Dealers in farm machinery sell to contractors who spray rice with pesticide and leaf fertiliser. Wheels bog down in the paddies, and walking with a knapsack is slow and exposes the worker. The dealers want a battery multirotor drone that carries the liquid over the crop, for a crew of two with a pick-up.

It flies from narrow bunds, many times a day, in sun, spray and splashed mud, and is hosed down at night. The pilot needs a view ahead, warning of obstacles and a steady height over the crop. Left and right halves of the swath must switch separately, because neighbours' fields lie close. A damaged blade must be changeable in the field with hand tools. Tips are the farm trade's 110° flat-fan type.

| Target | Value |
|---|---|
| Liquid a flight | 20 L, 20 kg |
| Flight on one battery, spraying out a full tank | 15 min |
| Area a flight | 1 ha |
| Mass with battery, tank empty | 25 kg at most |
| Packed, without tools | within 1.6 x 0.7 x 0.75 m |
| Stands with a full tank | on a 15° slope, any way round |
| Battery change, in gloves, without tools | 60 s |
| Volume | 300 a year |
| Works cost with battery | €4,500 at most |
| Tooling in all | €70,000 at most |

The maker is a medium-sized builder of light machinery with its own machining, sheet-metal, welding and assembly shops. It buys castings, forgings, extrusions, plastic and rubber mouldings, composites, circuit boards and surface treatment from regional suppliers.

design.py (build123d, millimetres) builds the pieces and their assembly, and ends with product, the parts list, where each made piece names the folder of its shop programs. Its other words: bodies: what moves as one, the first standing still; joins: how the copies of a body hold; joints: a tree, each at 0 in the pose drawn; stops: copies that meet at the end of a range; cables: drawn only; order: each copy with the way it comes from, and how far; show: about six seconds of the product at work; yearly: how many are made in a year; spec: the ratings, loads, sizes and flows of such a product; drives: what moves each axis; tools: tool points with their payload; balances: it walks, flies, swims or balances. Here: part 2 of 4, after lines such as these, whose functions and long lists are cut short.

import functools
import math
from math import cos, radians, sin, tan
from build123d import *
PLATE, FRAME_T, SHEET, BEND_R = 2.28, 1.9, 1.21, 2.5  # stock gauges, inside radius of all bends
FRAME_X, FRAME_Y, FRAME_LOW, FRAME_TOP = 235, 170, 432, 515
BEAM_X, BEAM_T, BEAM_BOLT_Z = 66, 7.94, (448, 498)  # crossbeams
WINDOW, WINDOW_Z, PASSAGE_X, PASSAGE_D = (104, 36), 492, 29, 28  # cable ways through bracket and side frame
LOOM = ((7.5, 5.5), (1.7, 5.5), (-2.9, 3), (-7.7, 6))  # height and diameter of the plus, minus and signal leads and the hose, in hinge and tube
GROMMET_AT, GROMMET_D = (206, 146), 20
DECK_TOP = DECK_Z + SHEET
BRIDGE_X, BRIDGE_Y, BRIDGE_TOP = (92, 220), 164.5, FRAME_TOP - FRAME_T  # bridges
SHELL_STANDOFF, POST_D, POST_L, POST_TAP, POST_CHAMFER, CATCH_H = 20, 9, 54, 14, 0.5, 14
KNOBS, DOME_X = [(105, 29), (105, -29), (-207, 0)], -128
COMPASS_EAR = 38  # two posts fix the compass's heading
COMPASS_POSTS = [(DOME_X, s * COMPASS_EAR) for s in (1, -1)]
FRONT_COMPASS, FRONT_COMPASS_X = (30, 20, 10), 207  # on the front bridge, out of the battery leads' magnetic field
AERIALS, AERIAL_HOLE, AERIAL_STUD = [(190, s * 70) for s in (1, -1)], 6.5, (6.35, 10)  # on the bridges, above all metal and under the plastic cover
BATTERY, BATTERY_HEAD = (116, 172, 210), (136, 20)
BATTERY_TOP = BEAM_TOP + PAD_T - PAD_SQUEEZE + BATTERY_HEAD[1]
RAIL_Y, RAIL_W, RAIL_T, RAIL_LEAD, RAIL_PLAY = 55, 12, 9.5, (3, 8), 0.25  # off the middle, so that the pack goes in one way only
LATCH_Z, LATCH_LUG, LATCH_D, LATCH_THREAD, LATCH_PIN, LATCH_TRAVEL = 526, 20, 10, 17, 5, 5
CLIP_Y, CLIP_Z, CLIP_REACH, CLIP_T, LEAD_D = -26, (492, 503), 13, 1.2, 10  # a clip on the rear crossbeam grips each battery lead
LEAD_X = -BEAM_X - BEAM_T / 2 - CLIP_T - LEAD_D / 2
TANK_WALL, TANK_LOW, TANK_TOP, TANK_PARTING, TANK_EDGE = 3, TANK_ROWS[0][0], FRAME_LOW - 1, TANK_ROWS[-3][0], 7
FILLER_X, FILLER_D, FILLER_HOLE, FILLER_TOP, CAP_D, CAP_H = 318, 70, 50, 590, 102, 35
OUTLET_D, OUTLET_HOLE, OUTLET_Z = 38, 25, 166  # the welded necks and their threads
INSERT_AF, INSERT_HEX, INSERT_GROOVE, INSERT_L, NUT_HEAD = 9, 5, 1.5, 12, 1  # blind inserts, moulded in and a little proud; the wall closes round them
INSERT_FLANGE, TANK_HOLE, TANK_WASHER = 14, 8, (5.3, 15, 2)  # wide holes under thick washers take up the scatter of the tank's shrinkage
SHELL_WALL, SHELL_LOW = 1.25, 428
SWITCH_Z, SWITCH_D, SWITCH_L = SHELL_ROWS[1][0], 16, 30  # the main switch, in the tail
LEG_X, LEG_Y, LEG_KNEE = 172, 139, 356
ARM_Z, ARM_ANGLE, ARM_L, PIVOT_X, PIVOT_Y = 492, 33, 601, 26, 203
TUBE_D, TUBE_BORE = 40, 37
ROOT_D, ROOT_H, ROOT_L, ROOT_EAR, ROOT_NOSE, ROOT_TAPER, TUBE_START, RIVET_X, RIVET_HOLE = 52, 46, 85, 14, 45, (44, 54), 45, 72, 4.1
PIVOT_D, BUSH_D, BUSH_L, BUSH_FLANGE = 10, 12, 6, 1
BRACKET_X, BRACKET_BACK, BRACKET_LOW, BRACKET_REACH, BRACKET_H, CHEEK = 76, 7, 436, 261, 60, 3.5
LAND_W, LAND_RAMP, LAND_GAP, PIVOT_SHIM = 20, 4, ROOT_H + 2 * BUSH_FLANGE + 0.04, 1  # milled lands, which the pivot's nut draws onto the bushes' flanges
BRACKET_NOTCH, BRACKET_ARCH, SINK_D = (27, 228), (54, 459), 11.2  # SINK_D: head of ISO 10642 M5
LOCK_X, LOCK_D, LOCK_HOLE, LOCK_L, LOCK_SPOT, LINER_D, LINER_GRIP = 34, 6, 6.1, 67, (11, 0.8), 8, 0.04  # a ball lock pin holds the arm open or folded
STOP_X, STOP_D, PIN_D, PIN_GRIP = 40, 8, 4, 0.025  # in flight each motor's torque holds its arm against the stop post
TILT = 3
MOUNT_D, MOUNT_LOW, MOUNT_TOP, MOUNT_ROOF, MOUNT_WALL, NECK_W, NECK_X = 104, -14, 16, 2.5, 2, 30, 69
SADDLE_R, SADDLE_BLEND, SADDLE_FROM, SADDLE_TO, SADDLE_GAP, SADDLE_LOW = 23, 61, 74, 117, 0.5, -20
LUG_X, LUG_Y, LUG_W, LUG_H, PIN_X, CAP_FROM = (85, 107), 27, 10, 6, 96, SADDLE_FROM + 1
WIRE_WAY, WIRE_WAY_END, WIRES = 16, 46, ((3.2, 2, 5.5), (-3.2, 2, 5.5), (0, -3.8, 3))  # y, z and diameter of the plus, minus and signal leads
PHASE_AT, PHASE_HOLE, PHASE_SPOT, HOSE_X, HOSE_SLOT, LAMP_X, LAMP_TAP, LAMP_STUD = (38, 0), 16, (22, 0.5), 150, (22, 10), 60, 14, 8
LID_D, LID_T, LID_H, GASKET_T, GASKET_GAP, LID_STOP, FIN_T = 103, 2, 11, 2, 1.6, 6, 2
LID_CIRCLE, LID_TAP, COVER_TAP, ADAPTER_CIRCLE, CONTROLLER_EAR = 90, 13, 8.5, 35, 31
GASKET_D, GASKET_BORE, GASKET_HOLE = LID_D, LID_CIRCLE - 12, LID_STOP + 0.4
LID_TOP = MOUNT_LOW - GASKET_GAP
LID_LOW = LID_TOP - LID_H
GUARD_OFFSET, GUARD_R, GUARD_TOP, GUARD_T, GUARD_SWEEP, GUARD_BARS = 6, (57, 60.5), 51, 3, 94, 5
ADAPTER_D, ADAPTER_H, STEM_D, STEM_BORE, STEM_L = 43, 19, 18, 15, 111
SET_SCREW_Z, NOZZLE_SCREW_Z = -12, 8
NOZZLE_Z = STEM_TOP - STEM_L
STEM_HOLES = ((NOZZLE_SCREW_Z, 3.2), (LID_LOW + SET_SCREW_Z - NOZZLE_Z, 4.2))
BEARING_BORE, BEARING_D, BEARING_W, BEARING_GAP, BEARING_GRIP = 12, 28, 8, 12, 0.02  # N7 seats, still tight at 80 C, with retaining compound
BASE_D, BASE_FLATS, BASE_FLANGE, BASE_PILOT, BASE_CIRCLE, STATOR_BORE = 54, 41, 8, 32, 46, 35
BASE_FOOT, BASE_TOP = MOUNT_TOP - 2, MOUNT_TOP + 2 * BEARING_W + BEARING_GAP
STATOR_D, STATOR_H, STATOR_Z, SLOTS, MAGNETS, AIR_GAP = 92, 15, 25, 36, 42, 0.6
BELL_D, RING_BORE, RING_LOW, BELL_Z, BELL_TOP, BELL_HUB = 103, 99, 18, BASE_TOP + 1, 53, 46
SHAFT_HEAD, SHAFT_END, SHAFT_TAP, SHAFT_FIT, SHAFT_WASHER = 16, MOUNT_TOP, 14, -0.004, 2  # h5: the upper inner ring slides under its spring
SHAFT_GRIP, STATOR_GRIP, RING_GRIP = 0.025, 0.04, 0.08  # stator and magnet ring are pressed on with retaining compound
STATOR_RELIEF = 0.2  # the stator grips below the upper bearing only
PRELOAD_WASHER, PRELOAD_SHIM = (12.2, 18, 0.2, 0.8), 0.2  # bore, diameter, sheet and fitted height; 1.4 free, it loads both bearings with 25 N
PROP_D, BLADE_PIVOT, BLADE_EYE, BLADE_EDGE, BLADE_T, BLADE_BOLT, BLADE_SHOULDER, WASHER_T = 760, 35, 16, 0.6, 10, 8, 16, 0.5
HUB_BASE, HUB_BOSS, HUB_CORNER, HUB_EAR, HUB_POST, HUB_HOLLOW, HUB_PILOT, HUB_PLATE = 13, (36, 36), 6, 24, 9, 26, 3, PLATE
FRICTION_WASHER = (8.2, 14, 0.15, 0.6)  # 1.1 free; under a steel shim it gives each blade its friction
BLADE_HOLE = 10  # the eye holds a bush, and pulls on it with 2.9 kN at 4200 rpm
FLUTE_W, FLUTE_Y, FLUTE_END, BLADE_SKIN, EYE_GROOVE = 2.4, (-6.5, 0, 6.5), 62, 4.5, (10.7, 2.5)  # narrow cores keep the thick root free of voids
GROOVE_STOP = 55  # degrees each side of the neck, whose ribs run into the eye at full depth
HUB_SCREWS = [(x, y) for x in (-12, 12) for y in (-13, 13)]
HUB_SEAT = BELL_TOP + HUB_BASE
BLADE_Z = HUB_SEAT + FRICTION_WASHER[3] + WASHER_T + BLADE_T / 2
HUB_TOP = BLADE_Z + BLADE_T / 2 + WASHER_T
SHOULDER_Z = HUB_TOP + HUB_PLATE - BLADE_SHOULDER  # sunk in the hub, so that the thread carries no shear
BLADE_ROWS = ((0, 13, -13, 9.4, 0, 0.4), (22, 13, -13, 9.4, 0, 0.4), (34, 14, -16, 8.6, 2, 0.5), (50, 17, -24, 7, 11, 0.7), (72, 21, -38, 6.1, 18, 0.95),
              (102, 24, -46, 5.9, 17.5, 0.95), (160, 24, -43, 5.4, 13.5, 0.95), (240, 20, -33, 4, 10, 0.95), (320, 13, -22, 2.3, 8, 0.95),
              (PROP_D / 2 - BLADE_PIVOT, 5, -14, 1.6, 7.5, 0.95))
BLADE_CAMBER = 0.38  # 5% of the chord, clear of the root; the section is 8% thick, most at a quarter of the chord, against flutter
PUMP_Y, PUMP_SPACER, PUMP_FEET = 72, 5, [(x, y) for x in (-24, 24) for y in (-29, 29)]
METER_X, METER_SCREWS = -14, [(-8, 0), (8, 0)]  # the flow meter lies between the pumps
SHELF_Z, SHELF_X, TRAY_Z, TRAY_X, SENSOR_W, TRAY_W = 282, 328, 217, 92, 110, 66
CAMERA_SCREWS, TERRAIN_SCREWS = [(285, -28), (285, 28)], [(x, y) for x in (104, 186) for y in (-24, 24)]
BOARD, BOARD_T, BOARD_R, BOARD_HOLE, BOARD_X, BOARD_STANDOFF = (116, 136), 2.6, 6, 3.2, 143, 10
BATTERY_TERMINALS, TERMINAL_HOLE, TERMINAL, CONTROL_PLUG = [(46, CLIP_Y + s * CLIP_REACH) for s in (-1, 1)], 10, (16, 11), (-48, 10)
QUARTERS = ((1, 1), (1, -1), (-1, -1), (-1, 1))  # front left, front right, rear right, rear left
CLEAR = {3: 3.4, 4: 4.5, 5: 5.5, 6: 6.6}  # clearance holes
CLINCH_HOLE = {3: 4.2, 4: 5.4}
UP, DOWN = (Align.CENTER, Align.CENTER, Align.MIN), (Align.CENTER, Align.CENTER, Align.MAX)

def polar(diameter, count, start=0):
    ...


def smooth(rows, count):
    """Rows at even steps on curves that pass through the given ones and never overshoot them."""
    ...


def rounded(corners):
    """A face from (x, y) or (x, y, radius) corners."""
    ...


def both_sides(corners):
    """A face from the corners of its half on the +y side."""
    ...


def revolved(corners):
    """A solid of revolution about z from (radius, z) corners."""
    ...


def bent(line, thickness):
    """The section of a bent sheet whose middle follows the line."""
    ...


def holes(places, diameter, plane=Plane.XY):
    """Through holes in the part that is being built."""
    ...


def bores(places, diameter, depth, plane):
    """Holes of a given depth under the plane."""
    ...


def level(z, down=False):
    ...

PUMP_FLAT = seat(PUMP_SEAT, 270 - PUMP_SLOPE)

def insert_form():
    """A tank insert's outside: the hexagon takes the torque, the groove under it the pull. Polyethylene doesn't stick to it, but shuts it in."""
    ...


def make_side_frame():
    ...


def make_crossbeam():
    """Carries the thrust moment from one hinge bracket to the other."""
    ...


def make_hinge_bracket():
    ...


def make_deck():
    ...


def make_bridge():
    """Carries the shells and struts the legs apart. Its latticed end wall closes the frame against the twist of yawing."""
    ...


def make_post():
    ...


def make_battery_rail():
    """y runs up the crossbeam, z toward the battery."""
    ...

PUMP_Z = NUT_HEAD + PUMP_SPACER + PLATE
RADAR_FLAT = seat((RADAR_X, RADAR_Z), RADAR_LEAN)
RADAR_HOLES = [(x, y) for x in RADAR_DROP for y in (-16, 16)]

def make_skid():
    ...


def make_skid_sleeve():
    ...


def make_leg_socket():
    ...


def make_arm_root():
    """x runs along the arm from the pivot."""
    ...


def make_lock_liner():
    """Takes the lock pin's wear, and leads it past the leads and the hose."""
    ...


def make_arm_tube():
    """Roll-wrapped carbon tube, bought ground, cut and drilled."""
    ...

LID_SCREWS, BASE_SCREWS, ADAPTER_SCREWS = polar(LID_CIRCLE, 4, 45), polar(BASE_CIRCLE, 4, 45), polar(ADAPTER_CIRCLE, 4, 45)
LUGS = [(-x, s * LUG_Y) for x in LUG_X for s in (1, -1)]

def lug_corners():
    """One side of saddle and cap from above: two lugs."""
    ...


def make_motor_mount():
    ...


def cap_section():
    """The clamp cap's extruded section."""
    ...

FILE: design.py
def make_clamp_cap():
    with BuildPart() as cap:
        extrude(Plane.YZ.offset(-SADDLE_TO) * cap_section(), amount=SADDLE_TO - CAP_FROM, dir=(1, 0, 0))
        extrude(both_sides(lug_corners() + [(-NECK_X, SADDLE_R)]), amount=40, mode=Mode.INTERSECT)
        holes(LUGS, CLEAR[4])
        holes([(-PIN_X, 0)], PIN_D - PIN_GRIP)
    return cap.part


CONTROLLER_SCREWS = [(s * CONTROLLER_EAR, 0) for s in (1, -1)]


def make_controller_cover():
    """The speed controller's heat sink; z = 0 is its gasket face."""
    with BuildPart() as cover:
        Cylinder(LID_D / 2, LID_T, align=DOWN)
        with BuildSketch() as fins:
            Circle(ADAPTER_D / 2)
            with PolarLocations(ADAPTER_D / 2 + 13, 8):
                Rectangle(28, FIN_T)
            with Locations(*LID_SCREWS):
                Circle(4.5)
            with Locations(*CONTROLLER_SCREWS):
                Circle(3.5)
            Circle(ADAPTER_CIRCLE / 2 - 3.5, mode=Mode.SUBTRACT)
            inner = [v for v in fins.vertices() if ADAPTER_D / 2 - 1 < math.hypot(v.X, v.Y) < LID_CIRCLE / 2 and min(abs(v.X), abs(v.Y), abs(abs(v.X) - abs(v.Y))) > 0.5]
            fillet(inner, 2.5)
        extrude(amount=-LID_H)
        with Locations(*LID_SCREWS):  # stops that set the gasket's squeeze
            Cylinder(LID_STOP / 2, GASKET_GAP, align=UP)
        holes(LID_SCREWS, CLEAR[3])
        bores(ADAPTER_SCREWS, 3, COVER_TAP, level(-LID_H, down=True))
        bores(CONTROLLER_SCREWS, 3, COVER_TAP, Plane.XY)
    return cover.part


def make_gasket():
    with BuildPart() as gasket:
        with BuildSketch():
            Circle(GASKET_D / 2)
            Circle(GASKET_BORE / 2, mode=Mode.SUBTRACT)
        extrude(amount=-GASKET_T)
        holes(LID_SCREWS, GASKET_HOLE)
    return gasket.part


GUARD_H = GUARD_TOP - LID_LOW - GUARD_T  # of the bars, up to the rim


def guard_room():
    """The room within the guard's bars."""
    return loft([Pos(0, 0, z) * RegularPolygon(r, 24, major_radius=False, rotation=7.5, mode=Mode.PRIVATE) for r, z in zip(GUARD_R, (0, GUARD_H))], mode=Mode.PRIVATE)


def make_motor_guard():
    """A half cage; z = 0 lies on the controller cover's bosses, and its axis a little outside the motor's."""
    (low, high), room = GUARD_R, guard_room()

    def sector(corners):
        return Solid.revolve(Plane.XZ.rotated((0, 0, -GUARD_SWEEP)) * rounded(corners), 2 * GUARD_SWEEP, Axis.Z)

    with BuildPart() as guard:
        for k in range(GUARD_BARS):
            turn = Rot(0, 0, -90 + 180 * k / (GUARD_BARS - 1))
            loft([turn * Pos(r + 0.5, 0, z) * Face.make_rect(5.6, width) for r, z, width in ((low - 0.2, -GUARD_T, 3.4), (high, GUARD_H, 4.6))])
        add(sector([(high + 0.6, GUARD_H), (high + 4.2, GUARD_H), (high + 4, GUARD_H + GUARD_T), (high + 0.8, GUARD_H + GUARD_T)]))
        add(sector([(33, 0), (low - 0.3, 0), (low - 0.5, -GUARD_T), (33.2, -GUARD_T)]))
        add(room, mode=Mode.SUBTRACT)
        with BuildSketch():
            for start in (-88, -20, 62):
                SlotArc(Edge.make_circle(45, start_angle=start + 6, end_angle=start + (34 if start == -20 else 20)), 12)
        extrude(amount=-GUARD_T, mode=Mode.SUBTRACT)
        holes([(x - GUARD_OFFSET, y) for x, y in LID_SCREWS if x > 0], CLEAR[3])
    return guard.part


def adapter_section():
    """Outside and bore, from the stem's end."""
    r = STEM_D / 2 + 0.03
    return ([(12.5, -ADAPTER_H), (14.2, -3), (ADAPTER_D / 2, -3), (ADAPTER_D / 2, 0)], [(r + 0.5, -ADAPTER_H), (r, 0.5 - ADAPTER_H), (r, -3), (6, -3), (6, 0)])


def make_stem_adapter():
    with BuildPart() as adapter:
        outside, bore = adapter_section()
        add(revolved(outside + bore[::-1]))
        holes(ADAPTER_SCREWS, CLEAR[3])
        bores([(0, SET_SCREW_Z)], 4, 20, Plane.YZ.offset(20))
    return adapter.part


def make_stem():
    with BuildPart() as stem:
        Cylinder(STEM_D / 2, STEM_L, align=UP)
        holes([(0, 0)], STEM_BORE)
        for z, diameter in STEM_HOLES:
            bores([(0, z)], diameter, 10, Plane.YZ.offset(10))
    return stem.part


# ---- Motor and propeller, in the mount's frame

def base_section():
    """Outside and bore, from the stator's end to the pilot."""
    seat_r, web_r, hub_r = (BEARING_D - BEARING_GRIP) / 2, BEARING_D / 2 - 1.5, (STATOR_BORE + STATOR_GRIP) / 2
    flange, pilot_r = MOUNT_TOP + BASE_FLANGE, (BASE_PILOT - 0.06) / 2
    neck_r, neck = (STATOR_BORE - STATOR_RELIEF) / 2, BASE_TOP - BEARING_W
    return ([(neck_r - 0.5, BASE_TOP), (neck_r, BASE_TOP - 0.5), (neck_r, neck), (hub_r, neck - 0.5), (hub_r, flange), (BASE_D / 2, flange), (BASE_D / 2, MOUNT_TOP),
             (pilot_r, MOUNT_TOP), (pilot_r, BASE_FOOT + 0.4), (pilot_r - 0.4, BASE_FOOT)],
            [(seat_r + 0.4, BASE_TOP), (seat_r, BASE_TOP - 0.4), (seat_r, BASE_TOP - BEARING_W), (web_r, BASE_TOP - BEARING_W), (web_r, MOUNT_TOP + BEARING_W),
             (seat_r, MOUNT_TOP + BEARING_W), (seat_r, BASE_FOOT + 0.4), (seat_r + 0.4, BASE_FOOT)])


def make_motor_base():
    with BuildPart() as base:
        outside, bore = base_section()
        add(revolved(outside + bore[::-1]))
        Box(BASE_FLATS, BASE_FLATS, BASE_TOP, align=UP, mode=Mode.INTERSECT)
        holes(BASE_SCREWS, 4)
    return base.part


def shaft_section():
    """From the tapped end to the head."""
    r, head = (BEARING_BORE + SHAFT_FIT) / 2, (SHAFT_HEAD - 0.06) / 2
    return [(r - 0.5, SHAFT_END), (r, SHAFT_END + 0.5), (r, BELL_TOP), (head, BELL_TOP), (head, BELL_TOP + 2.5), (head - 0.5, BELL_TOP + 3)]


def make_motor_shaft():
    with BuildPart() as shaft:
        add(revolved([(0, SHAFT_END), *shaft_section(), (0, BELL_TOP + 3)]))
        bores([(0, 0)], 5, SHAFT_TAP, level(SHAFT_END, down=True))
    return shaft.part


def ring(bore, diameter, height):
    return revolved([(bore / 2, 0), (diameter / 2, 0), (diameter / 2, height), (bore / 2, height)])


def bell_vent():
    return rounded([(r * cos(radians(a)), r * sin(radians(a)), 3.5) for r, a in ((27, -20), (47, -23), (47, 23), (27, 20))])


def bell_section():
    """Outside and inside, from the spigot that the magnet ring is pressed on to the hub."""
    spigot, r = (RING_BORE + RING_GRIP) / 2, (BEARING_BORE + SHAFT_FIT - SHAFT_GRIP) / 2
    return ([(spigot - 0.4, BELL_Z - 4), (spigot, BELL_Z - 3.6), (spigot, BELL_Z), (BELL_D / 2, BELL_Z), (BELL_D / 2, BELL_Z + 2.5), (BELL_HUB / 2, BELL_Z + 5),
             (BELL_HUB / 2 - 1, BELL_TOP)],
            [(spigot - 2, BELL_Z - 4), (spigot - 2, BELL_Z), (r, BELL_Z), (r, BELL_TOP - 0.6), (r + 0.6, BELL_TOP)])


def make_motor_bell():
    with BuildPart() as bell:
        outside, inside = bell_section()
        add(revolved(outside + inside[::-1]))
        with BuildSketch():
            with PolarLocations(0, 6):
                add(bell_vent())
        extrude(amount=BELL_TOP, mode=Mode.SUBTRACT)
        holes(HUB_SCREWS, 4)
    return bell.part


BLADE_PIVOTS = [(s * BLADE_PIVOT, 0) for s in (1, -1)]


def hub_outline():
    with BuildSketch(mode=Mode.PRIVATE) as outline:
        SlotCenterToCenter(2 * BLADE_PIVOT, HUB_EAR)
        RectangleRounded(*HUB_BOSS, HUB_CORNER)
        fillet(outline.vertices().filter_by(lambda v: abs(abs(v.X) - HUB_BOSS[0] / 2) < 1 and abs(v.Y) < BLADE_EYE), 3.5)
    return outline.sketch.face()


def make_propeller_hub():
    with BuildPart() as hub:
        extrude(level(BELL_TOP) * hub_outline(), amount=HUB_BASE)
        with BuildSketch(level(HUB_SEAT)), Locations(*HUB_SCREWS):  # posts that carry the plate and stop the blades
            Circle(HUB_POST / 2)
        extrude(amount=HUB_TOP - HUB_SEAT)
        holes([(0, 0)], SHAFT_HEAD)
        bores([(0, 0)], HUB_HOLLOW, HUB_BASE - HUB_PILOT, level(HUB_SEAT))
        holes(HUB_SCREWS, CLEAR[4])
        holes(BLADE_PIVOTS, 6)
        bores(BLADE_PIVOTS, BLADE_BOLT, HUB_SEAT - SHOULDER_Z, level(HUB_SEAT))
    return hub.part


def make_hub_plate():
    with BuildPart() as plate:
        extrude(hub_outline(), amount=HUB_PLATE)
        holes([(0, 0)], SHAFT_HEAD)
        holes(HUB_SCREWS, CLEAR[4])
        holes(BLADE_PIVOTS, BLADE_BOLT)
    return plate.part


def blade_sections():
    """Upper and lower points of each aerofoil, from the leading edge back."""
    for x, lead, trail, thick, pitch, blunt in smooth(BLADE_ROWS, 56):
        upper, lower = [], []
        for k in range(11):
            u = (1 - cos(math.pi * k / 10)) / 2
            y = lead + (trail - lead) * u
            middle = y * tan(radians(pitch)) + (blunt - BLADE_ROWS[0][5]) * BLADE_CAMBER * (lead - trail) * u * (1 - u)
            half = BLADE_EDGE / 2 + (thick - BLADE_EDGE) / 2 * (sin(math.pi * u ** (1.4 - blunt)) ** blunt if 0 < k < 10 else 0)
            upper.append(Vector(x, y, middle + half))
            lower.append(Vector(x, y, middle - half))
        yield upper, lower


@functools.cache
def blade_form():
    with BuildPart(mode=Mode.PRIVATE) as form:
        add(Solid.make_loft([Wire([Edge.make_spline(upper, parameters=list(range(11))), Edge.make_line(upper[-1], lower[-1]),
                                   Edge.make_spline(lower[::-1], parameters=list(range(11))), Edge.make_line(lower[0], upper[0])]) for upper, lower in blade_sections()]))
        r, z = BLADE_EYE, BLADE_T / 2
        add(revolved([(0, -z), (r - 0.2, -z), (r, -1), (r, 1), (r - 0.2, z), (0, z)]), rotation=(0, 0, 180))
    return form.part


def blade_cores():
    """What the mould cores out of the root. From above: a groove round the eye's back, under its washer. From below: the same, and flutes along the neck."""
    radius, depth = EYE_GROOVE
    with BuildPart(mode=Mode.PRIVATE) as above:
        with BuildSketch(level(BLADE_T / 2)):
            SlotArc(Edge.make_circle(radius, start_angle=GROOVE_STOP, end_angle=360 - GROOVE_STOP), FLUTE_W)
        extrude(amount=-depth, taper=2)
        fillet(above.edges().group_by(Axis.Z)[0], 0.8)
    with BuildPart(mode=Mode.PRIVATE) as below:
        with BuildSketch(level(-BLADE_T)):
            for y in FLUTE_Y:
                start = math.sqrt(radius ** 2 - y ** 2) + 0.6
                SlotCenterPoint(((start + FLUTE_END) / 2, y), (FLUTE_END, y), FLUTE_W + 0.2)
        extrude(amount=2 * BLADE_T, taper=1)
        add(Pos(0, 0, -BLADE_SKIN) * blade_form(), mode=Mode.INTERSECT)
        add(above.part, rotation=(180, 0, 0))
    return above.part, below.part


@functools.cache
def make_blade_ccw():
    with BuildPart() as blade:
        add(blade_form())
        add(blade_cores(), mode=Mode.SUBTRACT)
        holes([(0, 0)], BLADE_HOLE)
    return blade.part


def make_blade_cw():
    with BuildPart() as blade:
        add(mirror(make_blade_ccw(), about=Plane.XZ, mode=Mode.PRIVATE))
    return blade.part


# ---- Standard parts

def screw(profile, key, depth):
    """A screw from its half section, with a hexagon socket."""
    with BuildPart() as part:
        add(revolved(profile))
        with BuildSketch(level(max(c[1] for c in profile))):
            RegularPolygon(key / 2, 6, major_radius=False)
        extrude(amount=-depth, mode=Mode.SUBTRACT)
    return part.part


def shank(d, length):
    return [(0, -length), (0.38 * d, -length), (d / 2, 0.12 * d - length)]


@functools.cache
def make_cap_screw(d, length):  # ISO 4762
    r, key = {3: (2.75, 2.5), 4: (3.5, 3), 5: (4.25, 4)}[d]
    return screw([*shank(d, length), (d / 2, 0), (r, 0), (r, 0.9 * d), (r - 0.1 * d, d), (0, d)], key, 0.55 * d)


@functools.cache
def make_button_screw(d, length):  # ISO 7380
    r, h, key = min(0.95 * d, 7), 0.55 * d, {3: 2, 4: 2.5, 5: 3, 8: 5}[d]
    return screw([*shank(d, length), (d / 2, 0), (r, 0), (r, 0.15 * h), (0.9 * r, 0.4 * h), (0.42 * r, h), (0, h)], key, 0.6 * h)


def make_countersunk_screw():  # ISO 10642 M5 x 20
    return screw([*shank(5, 20), (2.5, 2.5 - SINK_D / 2), (SINK_D / 2, 0), (0, 0)], 3, 2.2)


def make_set_screw():  # ISO 4026 M4 x 6
    return screw([*shank(4, 6), (2, 0), (0, 0)], 2, 1.5)


def make_tapping_screw():  # 2.9 x 9.5
    return revolved([(0, -9.5), (0.3, -9.5), (1.45, -7.2), (1.45, 0), (2.75, 0), (2.75, 1.4), (1.8, 2.4), (0, 2.4)])


def make_shoulder_screw(d, length, thread, reach, head, height):  # ISO 7379
    neck, r = 0.38 * thread, d / 2 - 0.02
    return screw([*shank(thread, reach), (thread / 2, -2.5), (neck, -2.5), (neck, 0), (r - 0.2, 0), (r, 0.2), (r, length), (head / 2, length),
                  (head / 2, length + height - 0.5), (head / 2 - 0.5, length + height), (0, length + height)], d / 2, 0.55 * height)


STUD_D, STUD_BAR, STUD_GRIP = 6.4, (5.8, 2.4, 2.5), 8


def make_cover_stud():
    """Its head bears on z = 0, and its bar under the catch's spring plate."""
    with BuildPart() as stud:
        r, neck = STUD_D / 2, STUD_BAR[1] / 2 - 0.1
        add(revolved([(0, -STUD_GRIP), (neck, -STUD_GRIP), (neck, 2 - STUD_GRIP), (r - 1, 2 - STUD_GRIP), (r, 3 - STUD_GRIP), (r, 0), (7, 0), (7, 2), (4, 3), (4, 6), (8, 7),
                      (8, 11.5), (7.5, 12), (0, 12)]))
        holes(polar(16.6, 20), 1.4)
        with Locations((0, 0, -STUD_GRIP)):
            Box(*STUD_BAR, align=DOWN)
    return stud.part


def make_cover_catch():
    """It stands on its post at z = 0. The cam and the detent of its spring plate are left off."""
    with BuildPart() as catch:
        r, plate = STUD_D / 2 + 0.2, CATCH_H + SHELL_WALL - STUD_GRIP
        add(revolved([*shank(4, 8), (2, 0), (4.5, 0), (4.5, CATCH_H - 3), (6.5, CATCH_H - 2), (6.5, CATCH_H), (5.2, CATCH_H), (5.2, CATCH_H - 0.8), (r, CATCH_H - 0.8),
                      (r, plate + 1.5), (1, plate + 1.5), (1, plate), (r, plate), (r, 3), (0, 3)]))
        with Locations((0, 0, plate)):
            Box(STUD_BAR[1] + 0.2, STUD_BAR[0] + 0.2, 1.5, align=UP, mode=Mode.SUBTRACT)
    return catch.part


def make_latch_body():
    """The hexagon seats on z = 0; thread and pin point to -z."""
    with BuildPart() as body:
        add(revolved([*shank(LATCH_D, LATCH_THREAD), (LATCH_D / 2, 0), (0, 0)]))
        add(hexagon(13, 6, LATCH_PIN))
        holes([(0, 0)], LATCH_PIN + 0.06)
    return body.part


def make_latch_plunger():
    r = LATCH_PIN / 2
    return revolved([*shank(LATCH_PIN, LATCH_THREAD + LATCH_TRAVEL), (r, 6), (6.5, 6), (6.5, 13, 5), (10.5, 18, 2), (10.5, 21, 2), (5, 26.3, 8), (0, 26.3)])


def make_wave_washer(bore, diameter, sheet, height):
    """Three waves, drawn at the fitted height."""
    wave = (height - sheet) / 2
    rims = [Edge.make_spline([(x, y, wave + wave * cos(radians(30 * k))) for k, (x, y) in enumerate(polar(d, 36))], periodic=True) for d in (bore, diameter)]
    with BuildPart() as washer:
        extrude(Face.make_surface_from_curves(*rims), amount=sheet, dir=(0, 0, 1))
    return washer.part


def make_outer_ring():
    """With the bearing's two seals, which lie back from its faces, and its row of balls as one bead."""
    half = [(7.55, 3.2), (8.6, 1.9), (8.6, 0.5), (12, 0.5), (12, 0), (BEARING_D / 2, 0)]
    return revolved(half + [(r, BEARING_W - z) for r, z in half[::-1]])


def make_inner_ring():
    half = [(7.5, 3.18), (8.55, 1.88), (8.55, 0), (BEARING_BORE / 2, 0)]
    return revolved(half + [(r, BEARING_W - z) for r, z in half[::-1]])


def make_lead_clip():
    """Its screw stands at the origin; the lead runs along y."""
    with BuildPart() as clip:
        with BuildSketch(Plane.XZ):
            add(rounded([(-5, 0), (CLIP_REACH, 0), (CLIP_REACH, 2 * CLIP_T), (-5, 2 * CLIP_T)]))
            with Locations((CLIP_REACH, LEAD_D / 2 + CLIP_T)):
                Circle(LEAD_D / 2 + CLIP_T)
                Circle(LEAD_D / 2, mode=Mode.SUBTRACT)
        extrude(amount=5, both=True)
        holes([(0, 0)], 4.4)
    return clip.part


def hexagon(across, height, bore):
    with BuildPart() as part:
        with BuildSketch():
            RegularPolygon(across / 2, 6, major_radius=False)
            Circle(bore / 2, mode=Mode.SUBTRACT)
        extrude(amount=height)
    return part.part


def make_lock_nut():  # ISO 7040 M8
    with BuildPart() as nut:
        add(hexagon(13, 6.8, 8))
        add(revolved([(4, 6.8), (6.1, 6.8), (5.2, 9.2), (4, 9.2)]))
    return nut.part


def make_clinch_nut(d):
    r, h = {3: (3.15, 1.5), 4: (3.95, 2)}[d]
    return revolved([(d / 2, -0.9), (CLINCH_HOLE[d] / 2, -0.9), (CLINCH_HOLE[d] / 2, 0), (r, 0), (r, h), (d / 2, h)])


def make_tank_insert():
    with BuildPart() as insert:
        add(insert_form())
        Cylinder(INSERT_FLANGE / 2, NUT_HEAD, align=UP)
        bores([(0, 0)], 5, INSERT_L - 1, level(NUT_HEAD))
    return insert.part


def make_blind_rivet():
    r = RIVET_HOLE / 2  # without the bulb at its blind end
    return revolved([(1, -8), (r, -8), (r, 0), (4.2, 0), (3.4, 0.9), (1, 1.4)])


def make_dowel(d, length):  # ISO 2338
    c = d / 10
    return revolved([(0, 0), (d / 2 - c, 0), (d / 2, c), (d / 2, length - c), (d / 2 - c, length), (0, length)])


def make_spring_pin():  # ISO 8752 8 x 60
    with BuildPart() as pin:
        r = STOP_D / 2
        add(revolved([(r - 1.5, 0), (r - 0.4, 0), (r, 1.8), (r, BRACKET_H - 1.8), (r - 0.4, BRACKET_H), (r - 1.5, BRACKET_H)]))
        Box(1, STOP_D, 2 * BRACKET_H, align=(Align.CENTER, Align.MIN, Align.CENTER), mode=Mode.SUBTRACT)
    return pin.part


def make_lock_pin():
    """Its shoulder bears on z = 0. The two balls that stand out under the lower cheek are left off."""
    r = LOCK_D / 2 - 0.03
    return revolved([(0, -LOCK_L), (r - 0.9, -LOCK_L), (r, 0.9 - LOCK_L), (r, 0), (5, 0), (5, 2), (r, 2), (r, 8), (0, 8)])


def make_lock_handle():
    with BuildPart() as handle:
        with BuildSketch(level(2)):
            SlotOverall(32, 12)
        extrude(amount=13)
        fillet(handle.edges().filter_by(Axis.Z, reverse=True), 1.5)
        bores([(0, 0)], LOCK_D - 0.06, 6, level(2, down=True))
        with Locations((0, 0, 15)):  # the button that frees the balls
            Cylinder(3, 3.5, align=UP)
    return handle.part


def make_bush():
    r = PIVOT_D / 2 + 0.02
    return revolved([(r, -BUSH_L), (BUSH_D / 2, -BUSH_L), (BUSH_D / 2, 0), (9, 0), (9, BUSH_FLANGE), (r, BUSH_FLANGE)])


def make_wire_seal():
    """x runs along the tube, from the wall that the flange bears on."""
    with BuildPart() as seal:
        r = WIRE_WAY / 2 + 0.7  # as moulded; the bore squeezes it
        add(revolved([(0, -1.5), (r + 1, -1.5), (r + 1, 0), (r, 0), (r, 8), (r - 1.2, 10), (0, 10)]), rotation=(0, 90, 0))
        for y, z, d in WIRES:
            holes([(y, z)], d, Plane.YZ)
    return seal.part


def make_grommet(hole, bore, flange, panel):
    a, r, b = bore / 2, hole / 2, flange / 2
    return revolved([(a, -2), (b, -2), (b, 0), (r, 0), (r, panel), (b, panel), (b, panel + 2), (a, panel + 2)])


def make_passage_seal():
    """Closes a side frame's hole round an arm's leads and hose."""
    with BuildPart() as seal:
        r = PASSAGE_D / 2
        add(revolved([(r - 2, -1.5), (r + 2, -1.5), (r + 2, 0), (r, 0), (r, FRAME_T), (r + 2, FRAME_T), (r + 2, FRAME_T + 1.5), (0, FRAME_T + 1.5), (0, 1), (r - 2, 1)]))
        for height, d in LOOM:
            holes([(0, height)], d)
    return seal.part


def make_hose_grommet():
    """Drawn bent to the arm tube, whose axis is x."""
    with BuildPart() as grommet:
        for outer, inner, wall, mode in ((4, 0, 0, Mode.SUBTRACT), (0, -2.4, 1.2, Mode.INTERSECT)):  # the flanges, then the collar
            with BuildSketch():
                SlotOverall(*(size + outer for size in HOSE_SLOT))
                SlotOverall(*(size + inner for size in HOSE_SLOT), mode=Mode.SUBTRACT)
            extrude(amount=-TUBE_D)
            with BuildSketch(Plane.YZ):
                Circle(TUBE_D / 2 + wall)
                Circle(TUBE_BORE / 2 - wall, mode=Mode.SUBTRACT)
            extrude(amount=HOSE_SLOT[0], both=True, mode=mode)
    return grommet.part


# ---- Bought units

def make_stator():
    with BuildPart() as stator:
        with BuildSketch(level(STATOR_Z)):
            Circle(STATOR_D / 2)
            Circle(34, mode=Mode.SUBTRACT)
            with PolarLocations(STATOR_D / 2, SLOTS):
                Rectangle(18, 1.6, mode=Mode.SUBTRACT)
        extrude(amount=STATOR_H)
        with BuildSketch(level(STATOR_Z - 3)), PolarLocations(40.5, SLOTS, 180 / SLOTS):  # the coils' heads
            Rectangle(6.5, 4.6)
        extrude(amount=STATOR_H + 6)
        with BuildSketch(level(MOUNT_TOP + BASE_FLANGE)):  # the spider that sits on the motor base
            Circle(34.5)
            for start in range(0, 360, 60):
                SlotArc(Edge.make_circle(26.5, start_angle=start + 17, end_angle=start + 43), 11, mode=Mode.SUBTRACT)
            Circle(STATOR_BORE / 2, mode=Mode.SUBTRACT)
        extrude(amount=STATOR_Z + STATOR_H - MOUNT_TOP - BASE_FLANGE)
    return stator.part


def make_magnet_ring():
    with BuildPart() as rotor:
        with Locations((0, 0, RING_LOW)):
            add(ring(RING_BORE, BELL_D, BELL_Z - RING_LOW))
        with BuildSketch(level(STATOR_Z)), PolarLocations(STATOR_D / 2 + AIR_GAP, MAGNETS):
            Rectangle(3.4, 5.6, align=(Align.MIN, Align.CENTER))
        extrude(amount=STATOR_H)
    return rotor.part


def case(length, width, height, radius, edge=1):
    """A unit's housing, standing on z = 0."""
    with BuildPart(mode=Mode.PRIVATE) as box:
        with BuildSketch():
            RectangleRounded(length, width, radius)
        extrude(amount=height)
        chamfer(box.edges().group_by(Axis.Z)[-1], edge)
    return box.part


PORT_INSET, PORT_PITCH, PORT_DEPTH = 6, 8, 4


def module(length, width, height, ports=1):
    """An electronic module on its foam pad, with a row of sockets at each end of its top."""
    with BuildPart() as unit:
        add(case(length - 4, width - 4, 2.5, 2, 0.3))
        with Locations((0, 0, 2)):
            add(case(length, width, height - 2, 4))
        with Locations((0, 0, height)), GridLocations(length - 2 * PORT_INSET, PORT_PITCH, 2, ports):
            Box(4.5, 6.5, 2 * PORT_DEPTH, mode=Mode.SUBTRACT)
    return unit.part


CONTROLLER, FLIGHT_UNIT, POWER_UNIT, RECEIVER, HUB_UNIT, RADIO = (48, 52, 12), (72, 48, 19), (56, 34, 16), (50, 30, 14), (68, 46, 18), (78, 54, 30)


POD_PLUG, LAMP_PLUG = (21, 10, 14, 8), (7, 4, 6, 4)  # width, thickness, body and nose
POD_SOCKET, LAMP_SOCKET = (Plane((8, y, CONTROLLER[2] + 6), across, (-1, 0, 0)).location for y, across in ((31, (0, 1, 0)), (16, (0, 0, 1))))
PHASE_SOCKET = Rot(0, 0, 180) * POD_SOCKET


def make_speed_controller():
    """Each socket faces the way its leads come round the cup, so that a quarter turn lets the cover hang 50 mm clear for plugging."""
    with BuildPart() as unit:
        add(case(*CONTROLLER, 5))
        add(case(2 * CONTROLLER_EAR + 10, 12, 2, 4, 0.3))
        holes(CONTROLLER_SCREWS, CLEAR[3])
        with Locations(POD_SOCKET, PHASE_SOCKET), Locations((-3.5, 0)):
            Box(30, 12, 13, align=DOWN)
        for place, size in ((POD_SOCKET, POD_PLUG), (PHASE_SOCKET, POD_PLUG), (LAMP_SOCKET, LAMP_PLUG)):
            add(place * plug_nose(*size), mode=Mode.SUBTRACT)
    return unit.part


def make_radio():
    with BuildPart() as radio:
        add(module(*RADIO, 3))
        with BuildSketch(level(RADIO[2])):  # the fan's opening
            Circle(19)
            Circle(8, mode=Mode.SUBTRACT)
            with PolarLocations(13, 7):
                Rectangle(16, 2.5, rotation=25, mode=Mode.SUBTRACT)
        extrude(amount=-8, mode=Mode.SUBTRACT)
    return radio.part


ANTENNA_FOOT, ANTENNA_STALK = 3, 22


def make_antenna():
    with BuildPart() as antenna:
        with BuildSketch():
            SlotCenterToCenter(2 * COMPASS_EAR, 12, rotation=90)
        extrude(amount=ANTENNA_FOOT)
        add(revolved([(0, 0), (10, 0), (10, ANTENNA_STALK), (32, ANTENNA_STALK + 2), (32, ANTENNA_STALK + 14, 8), (0, ANTENNA_STALK + 18)]))
        holes([(0, y) for _, y in COMPASS_POSTS], CLEAR[4])
    return antenna.part


def make_aerial():
    """A stub on its bulkhead socket, whose shoulder bears on z = 0."""
    d, length = AERIAL_STUD
    return revolved([*shank(d, length), (d / 2, 0), (4.5, 0), (4.5, 14), (4, 15), (3.5, 52, 3), (0, 52)])


def make_switch():
    r = SWITCH_D / 2
    return revolved([(0, -SWITCH_L), (r - 1, -SWITCH_L), (r - 1, -14), (r, -13), (r, 0), (r + 1, 0), (r + 1, 1), (r, 1.8), (6, 1.8), (6, 1.3), (0, 1.3)])


XT90, XT30, BATTERY_PLUG, PLUG_GRIP = (21, 10, 18), (10.2, 5.2, 10), (48, 22, 40, 14), 0.04


def keyed(length, width):
    """The outline of an XT plug: two corners are cut, so that it goes in one way."""
    x, y = length / 2, width / 2
    return rounded([(x, -y), (x, y), (0.6 * y - x, y), (-x, 0.4 * y), (-x, -0.4 * y), (0.6 * y - x, -y)])


def make_socket(length, width, height):
    with BuildPart() as socket:
        extrude(keyed(length, width), amount=height / 2)
        extrude(keyed(length - 2, width - 2), amount=height)
    return socket.part


def make_plug(length, width, height):
    with BuildPart() as plug:
        extrude(keyed(length, width), amount=height)
        extrude(keyed(length - 2 - PLUG_GRIP, width - 2 - PLUG_GRIP), amount=height / 2, mode=Mode.SUBTRACT)
    return plug.part


def plug_nose(width, thickness, body, nose, grip=0):
    return Solid.extrude(keyed(width - 2 + grip, thickness - 2 + grip), (0, 0, -nose))


def make_inline_plug(width, thickness, body, nose):
    """Its nose sits in a unit's socket, under z = 0; the leads leave its back."""
    with BuildPart() as plug:
        extrude(keyed(width, thickness), amount=body)
        add(plug_nose(width, thickness, body, nose, PLUG_GRIP))
    return plug.part


BATTERY_SOCKET = Plane((24, -49, 18), (0, 1, 0), (-1, 0, 0)).location


def make_battery():
    """z = 0 is the top of its head."""
    with BuildPart() as pack:
        Box(*BATTERY, align=DOWN)
        fillet(pack.edges(), 5)
        with Locations((0, 0, -BATTERY_HEAD[1])):
            add(case(BATTERY_HEAD[0], BATTERY[1], BATTERY_HEAD[1], 5, 3))
        with BuildSketch(Plane.XZ), Locations((0, 13)):  # the handle, over the centre of mass
            RectangleRounded(116, 62, 12)
        extrude(amount=8, both=True)
        with BuildSketch(Plane.XZ), Locations((0, 12)):  # room for a gloved hand
            RectangleRounded(98, 46, 8)
        extrude(amount=20, both=True, mode=Mode.SUBTRACT)
        with Locations(BATTERY_SOCKET * Pos(0, 3)):
            Box(BATTERY_PLUG[0] + 4, BATTERY_PLUG[1] + 10, 30, align=DOWN)
        add(BATTERY_SOCKET * plug_nose(*BATTERY_PLUG), mode=Mode.SUBTRACT)
        floor, r, low = BEAM_X - BEAM_T / 2 - RAIL_T - RAIL_PLAY, RAIL_W / 2 + RAIL_PLAY, -BATTERY[2]
        with BuildPart(mode=Mode.SUBTRACT):  # a groove for each rail; its mouth is flared, and ramped to push the latch back
            half = [(r + 8, low), (r, low + 20), (r, 1)]
            extrude(Plane.YZ.offset(floor) * rounded([(RAIL_Y + s * y, z) for s in (1, -1) for y, z in half[::s]]), amount=20)
            extrude(Plane.XZ.offset(-RAIL_Y) * rounded([(floor - LATCH_TRAVEL - 2, low), (floor, low), (floor, low + 20)]), amount=r - 1, both=True)
            with Locations((BATTERY[0] / 2, RAIL_Y, 0)):
                Box(20, LATCH_LUG + 6, 2 * BATTERY_HEAD[1], align=(Align.MIN, Align.CENTER, Align.CENTER))
            mirror(about=Plane.YZ)
        bores([(RAIL_Y, LATCH_Z - BATTERY_TOP)], LATCH_PIN + 0.5, LATCH_TRAVEL + 1, Plane.YZ.offset(floor))
    return pack.part


def make_terminal():
    """Its spigot is soldered into the board, under z = 0."""
    with BuildPart() as terminal:
        add(case(TERMINAL[0], TERMINAL[0], TERMINAL[1], 2, 0.5))
        Cylinder(TERMINAL_HOLE / 2 - 0.05, BOARD_T, align=DOWN)
        bores([(0, 0)], 8, TERMINAL[1] - 1, level(TERMINAL[1]))
    return terminal.part


LUG_PALM, LUG_TOP, LUG_REACH = (14, 2), 23, LEAD_X + BOARD_X - BATTERY_TERMINALS[0][0]


def make_cable_lug():
    with BuildPart() as lug:
        width, t = LUG_PALM
        extrude(Plane.XZ * bent([(-width / 2, t / 2), (LUG_REACH, t / 2), (LUG_REACH, 10)], t), amount=width / 2, both=True)
        with Locations((LUG_REACH, 0, LUG_TOP)):
            Cylinder(LEAD_D / 2, LUG_TOP - 9, align=DOWN)
        holes([(0, 0)], 8.4)
    return lug.part


def make_lamp():
    return revolved([(0, -11), (6, -11, 3), (8.2, -4), (8.2, 0), (4, 0), (4, LAMP_STUD), (0, LAMP_STUD)])


def make_neck(thread, length, hole):
    """A threaded neck that is spin-welded to the tank; its flange bears on z = 0."""
    r, pilot = thread / 2, hole / 2 - 0.1
    return revolved([(pilot - 2, -TANK_WALL), (pilot, -TANK_WALL), (pilot, 0), (r + 7, 0), (r + 7, 4), (r, 4, 2), (r, length), (r - 5, length), (r - 5, 10), (pilot - 2, 4)])


def threaded_cap(diameter, height, thread, roof, flutes, bore):
    """A fluted screw cap; its roof bears on z = 0."""
    with BuildPart() as cap:
        r = diameter / 2
        add(revolved([(bore / 2, 0), (thread / 2, 0), (thread / 2, roof - height), (r, roof - height), (r - 1, roof, 3), (bore / 2, roof)]))
        with Locations(*((x, y, roof) for x, y in polar(diameter + 14, flutes))):
            Cylinder(8.5, height - 6, align=DOWN, mode=Mode.SUBTRACT)
    return cap.part


def make_filler_cap():
    return threaded_cap(CAP_D, CAP_H, FILLER_D, 4, 8, 2)  # with its breather hole


OUTLET_ROOF, PORT_D = 8, 13.2  # G1/4


def make_outlet_cap():
    return threaded_cap(50, 26, OUTLET_D, OUTLET_ROOF, 8, PORT_D)


ELBOW_DROP, ELBOW_L = 17.5, 30


def make_elbow():
    with BuildPart() as elbow:
        Cylinder(PORT_D / 2, 7, align=UP)
        with Locations((0, 0, -6)):
            add(hexagon(16, 6, 8))
        Cylinder(7.5, ELBOW_DROP, align=DOWN)
        with Locations((10, 0, -ELBOW_DROP)):
            Cylinder(10.5, ELBOW_L + 10, rotation=(0, 90, 0), align=DOWN)
        with Locations((4, 0, -ELBOW_DROP)):
            Cylinder(6, 50, rotation=(0, 90, 0), align=DOWN, mode=Mode.SUBTRACT)
        bores([(0, 0)], 8, ELBOW_DROP + 8, level(8))
    return elbow.part


STRAINER_L, METER_L = 50, 44
PUMP_AXIS, PUMP_PORT = 28, (40, 38)


def inline(length, diameter, end, bore):
    """A fitting in the hose, from z = 0 to its length."""
    return revolved([(bore / 2, 0), (end / 2, 0), (end / 2, 10), (diameter / 2, 12), (diameter / 2, length - 12), (end / 2, length - 10), (end / 2, length), (bore / 2, length)])

def make_flow_meter():
    with BuildPart() as meter:
        add(case(24, 18, PUMP_AXIS - 7, 3, 0.5))
        with Locations((-METER_L / 2, 0, PUMP_AXIS)):
            add(inline(METER_L, 26, 20, 12), rotation=(0, 90, 0))
        bores(METER_SCREWS, 3, 8, level(0, down=True))
    return meter.part


def make_pump_body():
    with BuildPart() as pump:
        add(case(62, 68, 3, 5, 0.3))
        holes(PUMP_FEET, CLEAR[4])
        with BuildSketch(Plane.YZ.offset(-4)), Locations((0, PUMP_AXIS - 1)):  # crank case and valve head
            RectangleRounded(44, 50, 8)
        extrude(amount=62)
        with Locations((0, 0, PUMP_AXIS)):
            add(revolved([(0, -65), (23, -65, 4), (23, -10), (18, -8), (18, 0), (0, 0)]), rotation=(0, 90, 0))
            add(revolved([(0, -61), (20.5, -61), (20.5, -30), (3.05, -30), (3.05, 4), (11, 4), (11, 18), (0, 18)]), rotation=(0, 90, 0), mode=Mode.SUBTRACT)
        with Locations((PUMP_PORT[0], 0, PUMP_AXIS)):
            Cylinder(8.5, 2 * PUMP_PORT[1], rotation=(90, 0, 0))
            Cylinder(6, 2 * PUMP_PORT[1], rotation=(90, 0, 0), mode=Mode.SUBTRACT)
        with Locations((59, 0, PUMP_AXIS - 1)), GridLocations(1, 30, 1, 2), Locations((0, 0, 18), (0, 0, -18)):  # the head's screws
            Cylinder(3, 3, rotation=(0, 90, 0))
    return pump.part


def make_pump_rotor():
    """Motor bell, shaft and eccentric; z runs along the shaft."""
    with BuildPart() as rotor:
        add(revolved([(0, -60.8), (19.5, -60.8), (19.5, -30.2), (3, -30.2), (3, 16), (0, 16)]))
        with Locations((2, 0, 4.2)):
            Cylinder(8, 10, align=UP)
    return rotor.part


BRANCH_PORTS = [(22, s * 5.5, 12) for s in (1, -1)]


def make_branch_elbow():
    """Its stem sits in the pump's port, under z = 0; two hoses leave along x."""
    with BuildPart() as elbow:
        add(revolved([(0, -10), (6, -10), (6, 0), (6.5, 0), (6.5, 6), (0, 6)]))
        with BuildSketch(Plane.YZ.offset(-8)), Locations((0, BRANCH_PORTS[0][2])):
            SlotOverall(24, 13)
        extrude(amount=BRANCH_PORTS[0][0] + 8)
        bores([(0, 0)], 8, 25, level(15))
        bores([p[1:] for p in BRANCH_PORTS], 6, BRANCH_PORTS[0][0] + 2, Plane.YZ.offset(BRANCH_PORTS[0][0]))
    return elbow.part


TEE_ARM = 28.5


def make_tee(diameter, bore):
    """A hose tee: the run lies along y, the branch points to -x."""
    with BuildPart() as tee:
        for d, mode in ((diameter, Mode.ADD), (bore, Mode.SUBTRACT)):
            Cylinder(d / 2, 2 * TEE_ARM, rotation=(90, 0, 0), mode=mode)
            Cylinder(d / 2 - 0.05, TEE_ARM, rotation=(0, 90, 0), align=DOWN, mode=mode)
    return tee.part


NOZZLE_H, NOZZLE_INLET, VALVE_Z = 54, (17, 8), -21


def make_nozzle_body():
    """Inlet, anti-drip valve and bayonet; z = 0 is the stem's end."""
    with BuildPart() as body:
        add(revolved([(0, 16), (STEM_BORE / 2 - 0.05, 16), (STEM_BORE / 2 - 0.05, 0), (11, 0), (11, 14 - NOZZLE_H), (9, 14 - NOZZLE_H), (9, -NOZZLE_H), (0, -NOZZLE_H)]))
        with Locations((0, 0, VALVE_Z)):
            add(revolved([(0, -12), (10, -12, 3), (10, 22), (14.5, 24), (14.5, 40, 3), (0, 40)]), rotation=(-90, 0, 0))
        with Locations((0, NOZZLE_INLET[0], NOZZLE_INLET[1])):
            Cylinder(5.5, 24, align=DOWN)
            Cylinder(3, NOZZLE_INLET[1] - VALVE_Z, align=DOWN, mode=Mode.SUBTRACT)
        with Locations((0, -2, VALVE_Z)):
            Cylinder(3.5, 30, rotation=(-90, 0, 0), align=UP, mode=Mode.SUBTRACT)
        bores([(0, 0)], 5, 40, level(VALVE_Z))
        bores([(0, NOZZLE_SCREW_Z)], 2.3, 12, Plane.YZ.offset(9))
    return body.part


def make_nozzle_cap():
    with BuildPart() as cap:
        add(revolved([(9, 12), (13.5, 12, 2), (14, -10, 4), (5, -10), (5, -3), (9, -3)]))
        with BuildSketch(Plane.XZ):
            for s in (1, -1):
                add(rounded([(s * 12, 8), (s * 21, 0, 2), (s * 21, -9, 2), (s * 12, -9)]))
        extrude(amount=2, both=True)
    return cap.part


def make_nozzle_tip():
    with BuildPart() as tip:
        add(revolved([(2, 0), (7.5, 0), (7.5, -3), (4.9, -3), (4.9, -16, 2), (0.5, -16), (0.5, -13), (2, -12)]))
        with Locations((0, 0, -16)):
            Box(12, 1.2, 4, mode=Mode.SUBTRACT)  # the slot that spreads the fan
    return tip.part


CAMERA_X, CAMERA_H = 282, 42


def make_camera():
    """A lens between two lamps; it hangs under z = 0."""
    with BuildPart() as camera:
        with BuildSketch(Plane.YZ):
            add(rounded([(-54, 0, 2), (-50, -CAMERA_H, 10), (50, -CAMERA_H, 10), (54, 0, 2)]))
        extrude(amount=13, both=True)
        face = Plane.YZ.offset(13)
        with BuildSketch(face), Locations((0, -24)):
            Circle(10)
        extrude(amount=6)
        bores([(0, -24)], 13, 2, face.offset(6))
        bores([(-39, -25), (39, -25)], 16, 2, face)
        places = [(x - CAMERA_X, y) for x, y in CAMERA_SCREWS]
        holes(places, CLEAR[3])
        bores(places, 6.5, CAMERA_H - 3, level(-CAMERA_H, down=True))
    return camera.part


def make_camera_lamp():
    return revolved([(0, -2), (8, -2), (8, 0), (5, 2), (0, 2.6)])


def make_forward_radar():
    with BuildPart() as radar:
        with Locations((20, 0, 0)):
            add(case(70, 62, 20, 5, 2))
        bores(RADAR_HOLES, 3, 8, Plane.XY.offset(8))
    return radar.part


TERRAIN_X, TERRAIN_H = 145, 25


def make_terrain_radar():
    with BuildPart() as radar:
        add(case(126, 78, TERRAIN_H, 6, 2))
        bores([(x - TERRAIN_X, y) for x, y in TERRAIN_SCREWS], 3, 8, Plane.XY.offset(8))
    return radar.part


# ---- Places. Arms count front left, front right, rear right, rear left.

FLIP, HALF_TURNS = Rot(180, 0, 0), [Rot(0, 0, 0), Rot(0, 0, 180)]
HEADINGS = [math.degrees(math.atan2(sy * sin(radians(ARM_ANGLE)), sx * cos(radians(ARM_ANGLE)))) for sx, sy in QUARTERS]
BLADE_HEADINGS, CLOCKWISE, GUARDED = (153, 166, 40, 113), (True, False, True, False), (1, 2)  # the right-hand motors wear guards
ARMS = [Pos(sx * PIVOT_X, sy * PIVOT_Y, ARM_Z) * Rot(0, 0, heading) for (sx, sy), heading in zip(QUARTERS, HEADINGS)]
SADDLES = [arm * Pos(ARM_L, 0, 0) for arm in ARMS]
MOUNTS = [saddle * Rot(0, -TILT, 0) for saddle in SADDLES]
ROTORS = [mount * Rot(0, 0, blades - heading) for mount, blades, heading in zip(MOUNTS, BLADE_HEADINGS, HEADINGS)]
BLADES = [rotor * turn * Pos(BLADE_PIVOT, 0, BLADE_Z) for rotor in ROTORS for turn in HALF_TURNS]
TIPS = [mount * Pos(0, 0, NOZZLE_Z - NOZZLE_H) * Rot(0, 0, 90 - heading) for mount, heading in zip(MOUNTS, HEADINGS)]  # the fans lie across the line of flight
LOCKS = [arm * Pos(LOCK_X, 0, BRACKET_H / 2 - LOCK_SPOT[1]) for arm in ARMS]
SOCKETS = [turn * Pos(s * LEG_X, -LEG_Y, FRAME_LOW) for turn in HALF_TURNS for s in (1, -1)]
BOARD_PLACE = Pos(-BOARD_X, 0, DECK_TOP + BOARD_STANDOFF)
BOARD_TOP = BOARD_PLACE * Pos(0, 0, BOARD_T)
PUMP_PLACE = PUMP_FLAT.offset(PUMP_Z).location
PUMPS = [PUMP_PLACE * Pos(0, s * PUMP_Y, 0) for s in (1, -1)]  # one head is turned round, so that both inlets face the tee
PUMP_SHAFTS = [pump * Pos(0, 0, PUMP_AXIS) * Rot(0, 90, 0) for pump in PUMPS]
SUCTION_TEE = PUMP_PLACE * Pos(PUMP_PORT[0], 0, PUMP_AXIS)
METER_PLACE = PUMP_PLACE * Pos(METER_X, 0, 0)
BRANCHES = [Plane((pump * Pos(PUMP_PORT[0], s * PUMP_PORT[1], PUMP_AXIS)).position, (1, 0, 0), (0, s, 0)).location for pump, s in zip(PUMPS, (1, -1))]
CONTROLLERS = [mount * Pos(0, 0, LID_TOP) for mount in MOUNTS]
BATTERY_PLACE = Pos(0, 0, BATTERY_TOP)
RAILS = [Plane((s * (BEAM_X - BEAM_T / 2), RAIL_Y, 0), (0, -s, 0), (-s, 0, 0)).location for s in (1, -1)]
LATCH_PLACE = Plane.YZ.offset(BEAM_X + BEAM_T / 2).location * Pos(RAIL_Y, LATCH_Z)
CLIPS = [Plane((-BEAM_X - BEAM_T / 2, CLIP_Y, z), (0, s, 0), (-1, 0, 0)).location for z, s in zip(CLIP_Z, (-1, 1))]
RADAR_PLACE = RADAR_FLAT.offset(PLATE / 2).location
CAMERA_PLACE = Pos(CAMERA_X, 0, SHELF_Z - PLATE / 2)
ELBOW_PLACE = Pos(0, 0, OUTLET_Z - OUTLET_ROOF)
STRAINER_PLACE = Plane((-118, 0, 160), z_dir=(-cos(radians(25)), 0, sin(radians(25)))).location
POSTS = KNOBS + COMPASS_POSTS
POWER_PLACE, RECEIVER_PLACE = Pos(-BOARD_X, -88, DECK_TOP), Pos(-BOARD_X, 88, DECK_TOP)
HUB_PLACE, RADIO_PLACE = Pos(BOARD_X, 76, DECK_TOP), Pos(BOARD_X, -76, DECK_TOP)
COMPASS_PLACE = Pos(FRONT_COMPASS_X, 0, BRIDGE_TOP) * Rot(0, 0, 90)


def spots(places, points, z=0, turn=Location()):
    """Each point at height z, in each place."""
    return [place * Pos(x, y, z) * turn for place in places for x, y in points]


def each(places, offset):
    return [place * offset for place in places]


if __name__ == "__main__":
    world, centre = [Location()], [(0, 0)]
    side, rear_deck = Plane.XZ.location, [Pos(-BOARD_X, 0, 0)]
    side_frame, crossbeam, bracket, deck, bridge, post = make_side_frame(), make_crossbeam(), make_hinge_bracket(), make_deck(), make_bridge(), make_post()
    rail, leg_socket, skid, sleeve = make_battery_rail(), make_leg_socket(), make_skid(), make_skid_sleeve()
    root, liner, tube, mount, cap = make_arm_root(), make_lock_liner(), make_arm_tube(), make_motor_mount(), make_clamp_cap()
    lid, gasket, guard, adapter, stem = make_controller_cover(), make_gasket(), make_motor_guard(), make_stem_adapter(), make_stem()
    base, shaft, bell, hub, hub_plate = make_motor_base(), make_motor_shaft(), make_motor_bell(), make_propeller_hub(), make_hub_plate()
    blade_cw, blade_ccw, stator, magnets, controller, lamp = make_blade_cw(), make_blade_ccw(), make_stator(), make_magnet_ring(), make_speed_controller(), make_lamp()
    nozzle, nozzle_cap, nozzle_tip, camera_lamp = make_nozzle_body(), make_nozzle_cap(), make_nozzle_tip(), make_camera_lamp()
    countersunk, set_screw, tapping, lock_nut = make_countersunk_screw(), make_set_screw(), make_tapping_screw(), make_lock_nut()
    pivot, blade_bolt = make_shoulder_screw(PIVOT_D, BRACKET_H, 8, 13, 16, 7), make_shoulder_screw(BLADE_BOLT, BLADE_SHOULDER, 6, 11, 13, 5.5)
    clinch3, clinch4, insert, rivet, bush = make_clinch_nut(3), make_clinch_nut(4), make_tank_insert(), make_blind_rivet(), make_bush()
    grommet, phase_grommet, hose_grommet, wire_seal = make_grommet(GROMMET_D, 15, 25, FRAME_T), make_grommet(PHASE_HOLE, 12, 19, MOUNT_ROOF - PHASE_SPOT[1]), make_hose_grommet(), make_wire_seal()
    stop_post, pin, long_standoff, short_standoff = make_spring_pin(), make_dowel(PIN_D, 6), hexagon(5.5, SHELL_STANDOFF, 3), hexagon(5.5, BOARD_STANDOFF, 3)
    inner_ring, outer_ring, shim = make_inner_ring(), make_outer_ring(), ring(BEARING_BORE + 0.1, 18, PRELOAD_SHIM)
    pivot_washer, shaft_washer, blade_washer = ring(8.4, 16, 1.6), ring(5.3, 15, SHAFT_WASHER), ring(BLADE_BOLT + 0.2, HUB_EAR, WASHER_T)
    pivot_shim, shell_washer, lock_pin, lock_handle = ring(PIVOT_D + 0.1, 16, PIVOT_SHIM), ring(3.2, 9, 0.8), make_lock_pin(), make_lock_handle()
    motor_socket, motor_plug, small_socket, small_plug = make_socket(*XT90), make_plug(*XT90), make_socket(*XT30), make_plug(*XT30)
    pump_body, pump_rotor, pump_spacer, branch = make_pump_body(), make_pump_rotor(), ring(5.3, INSERT_FLANGE, PUMP_SPACER), make_branch_elbow()
    friction_washer, preload_washer = make_wave_washer(*FRICTION_WASHER), make_wave_washer(*PRELOAD_WASHER)
    blade_bush, blade_shim = ring(BLADE_BOLT + 0.02, BLADE_HOLE + 0.04, BLADE_T), ring(BLADE_BOLT + 0.1, 14, WASHER_T)
    stud, retainer, catch, aerial, aerial_nut = make_cover_stud(), ring(STUD_D, 10, 0.8), make_cover_catch(), make_aerial(), hexagon(8, 2, AERIAL_STUD[0])
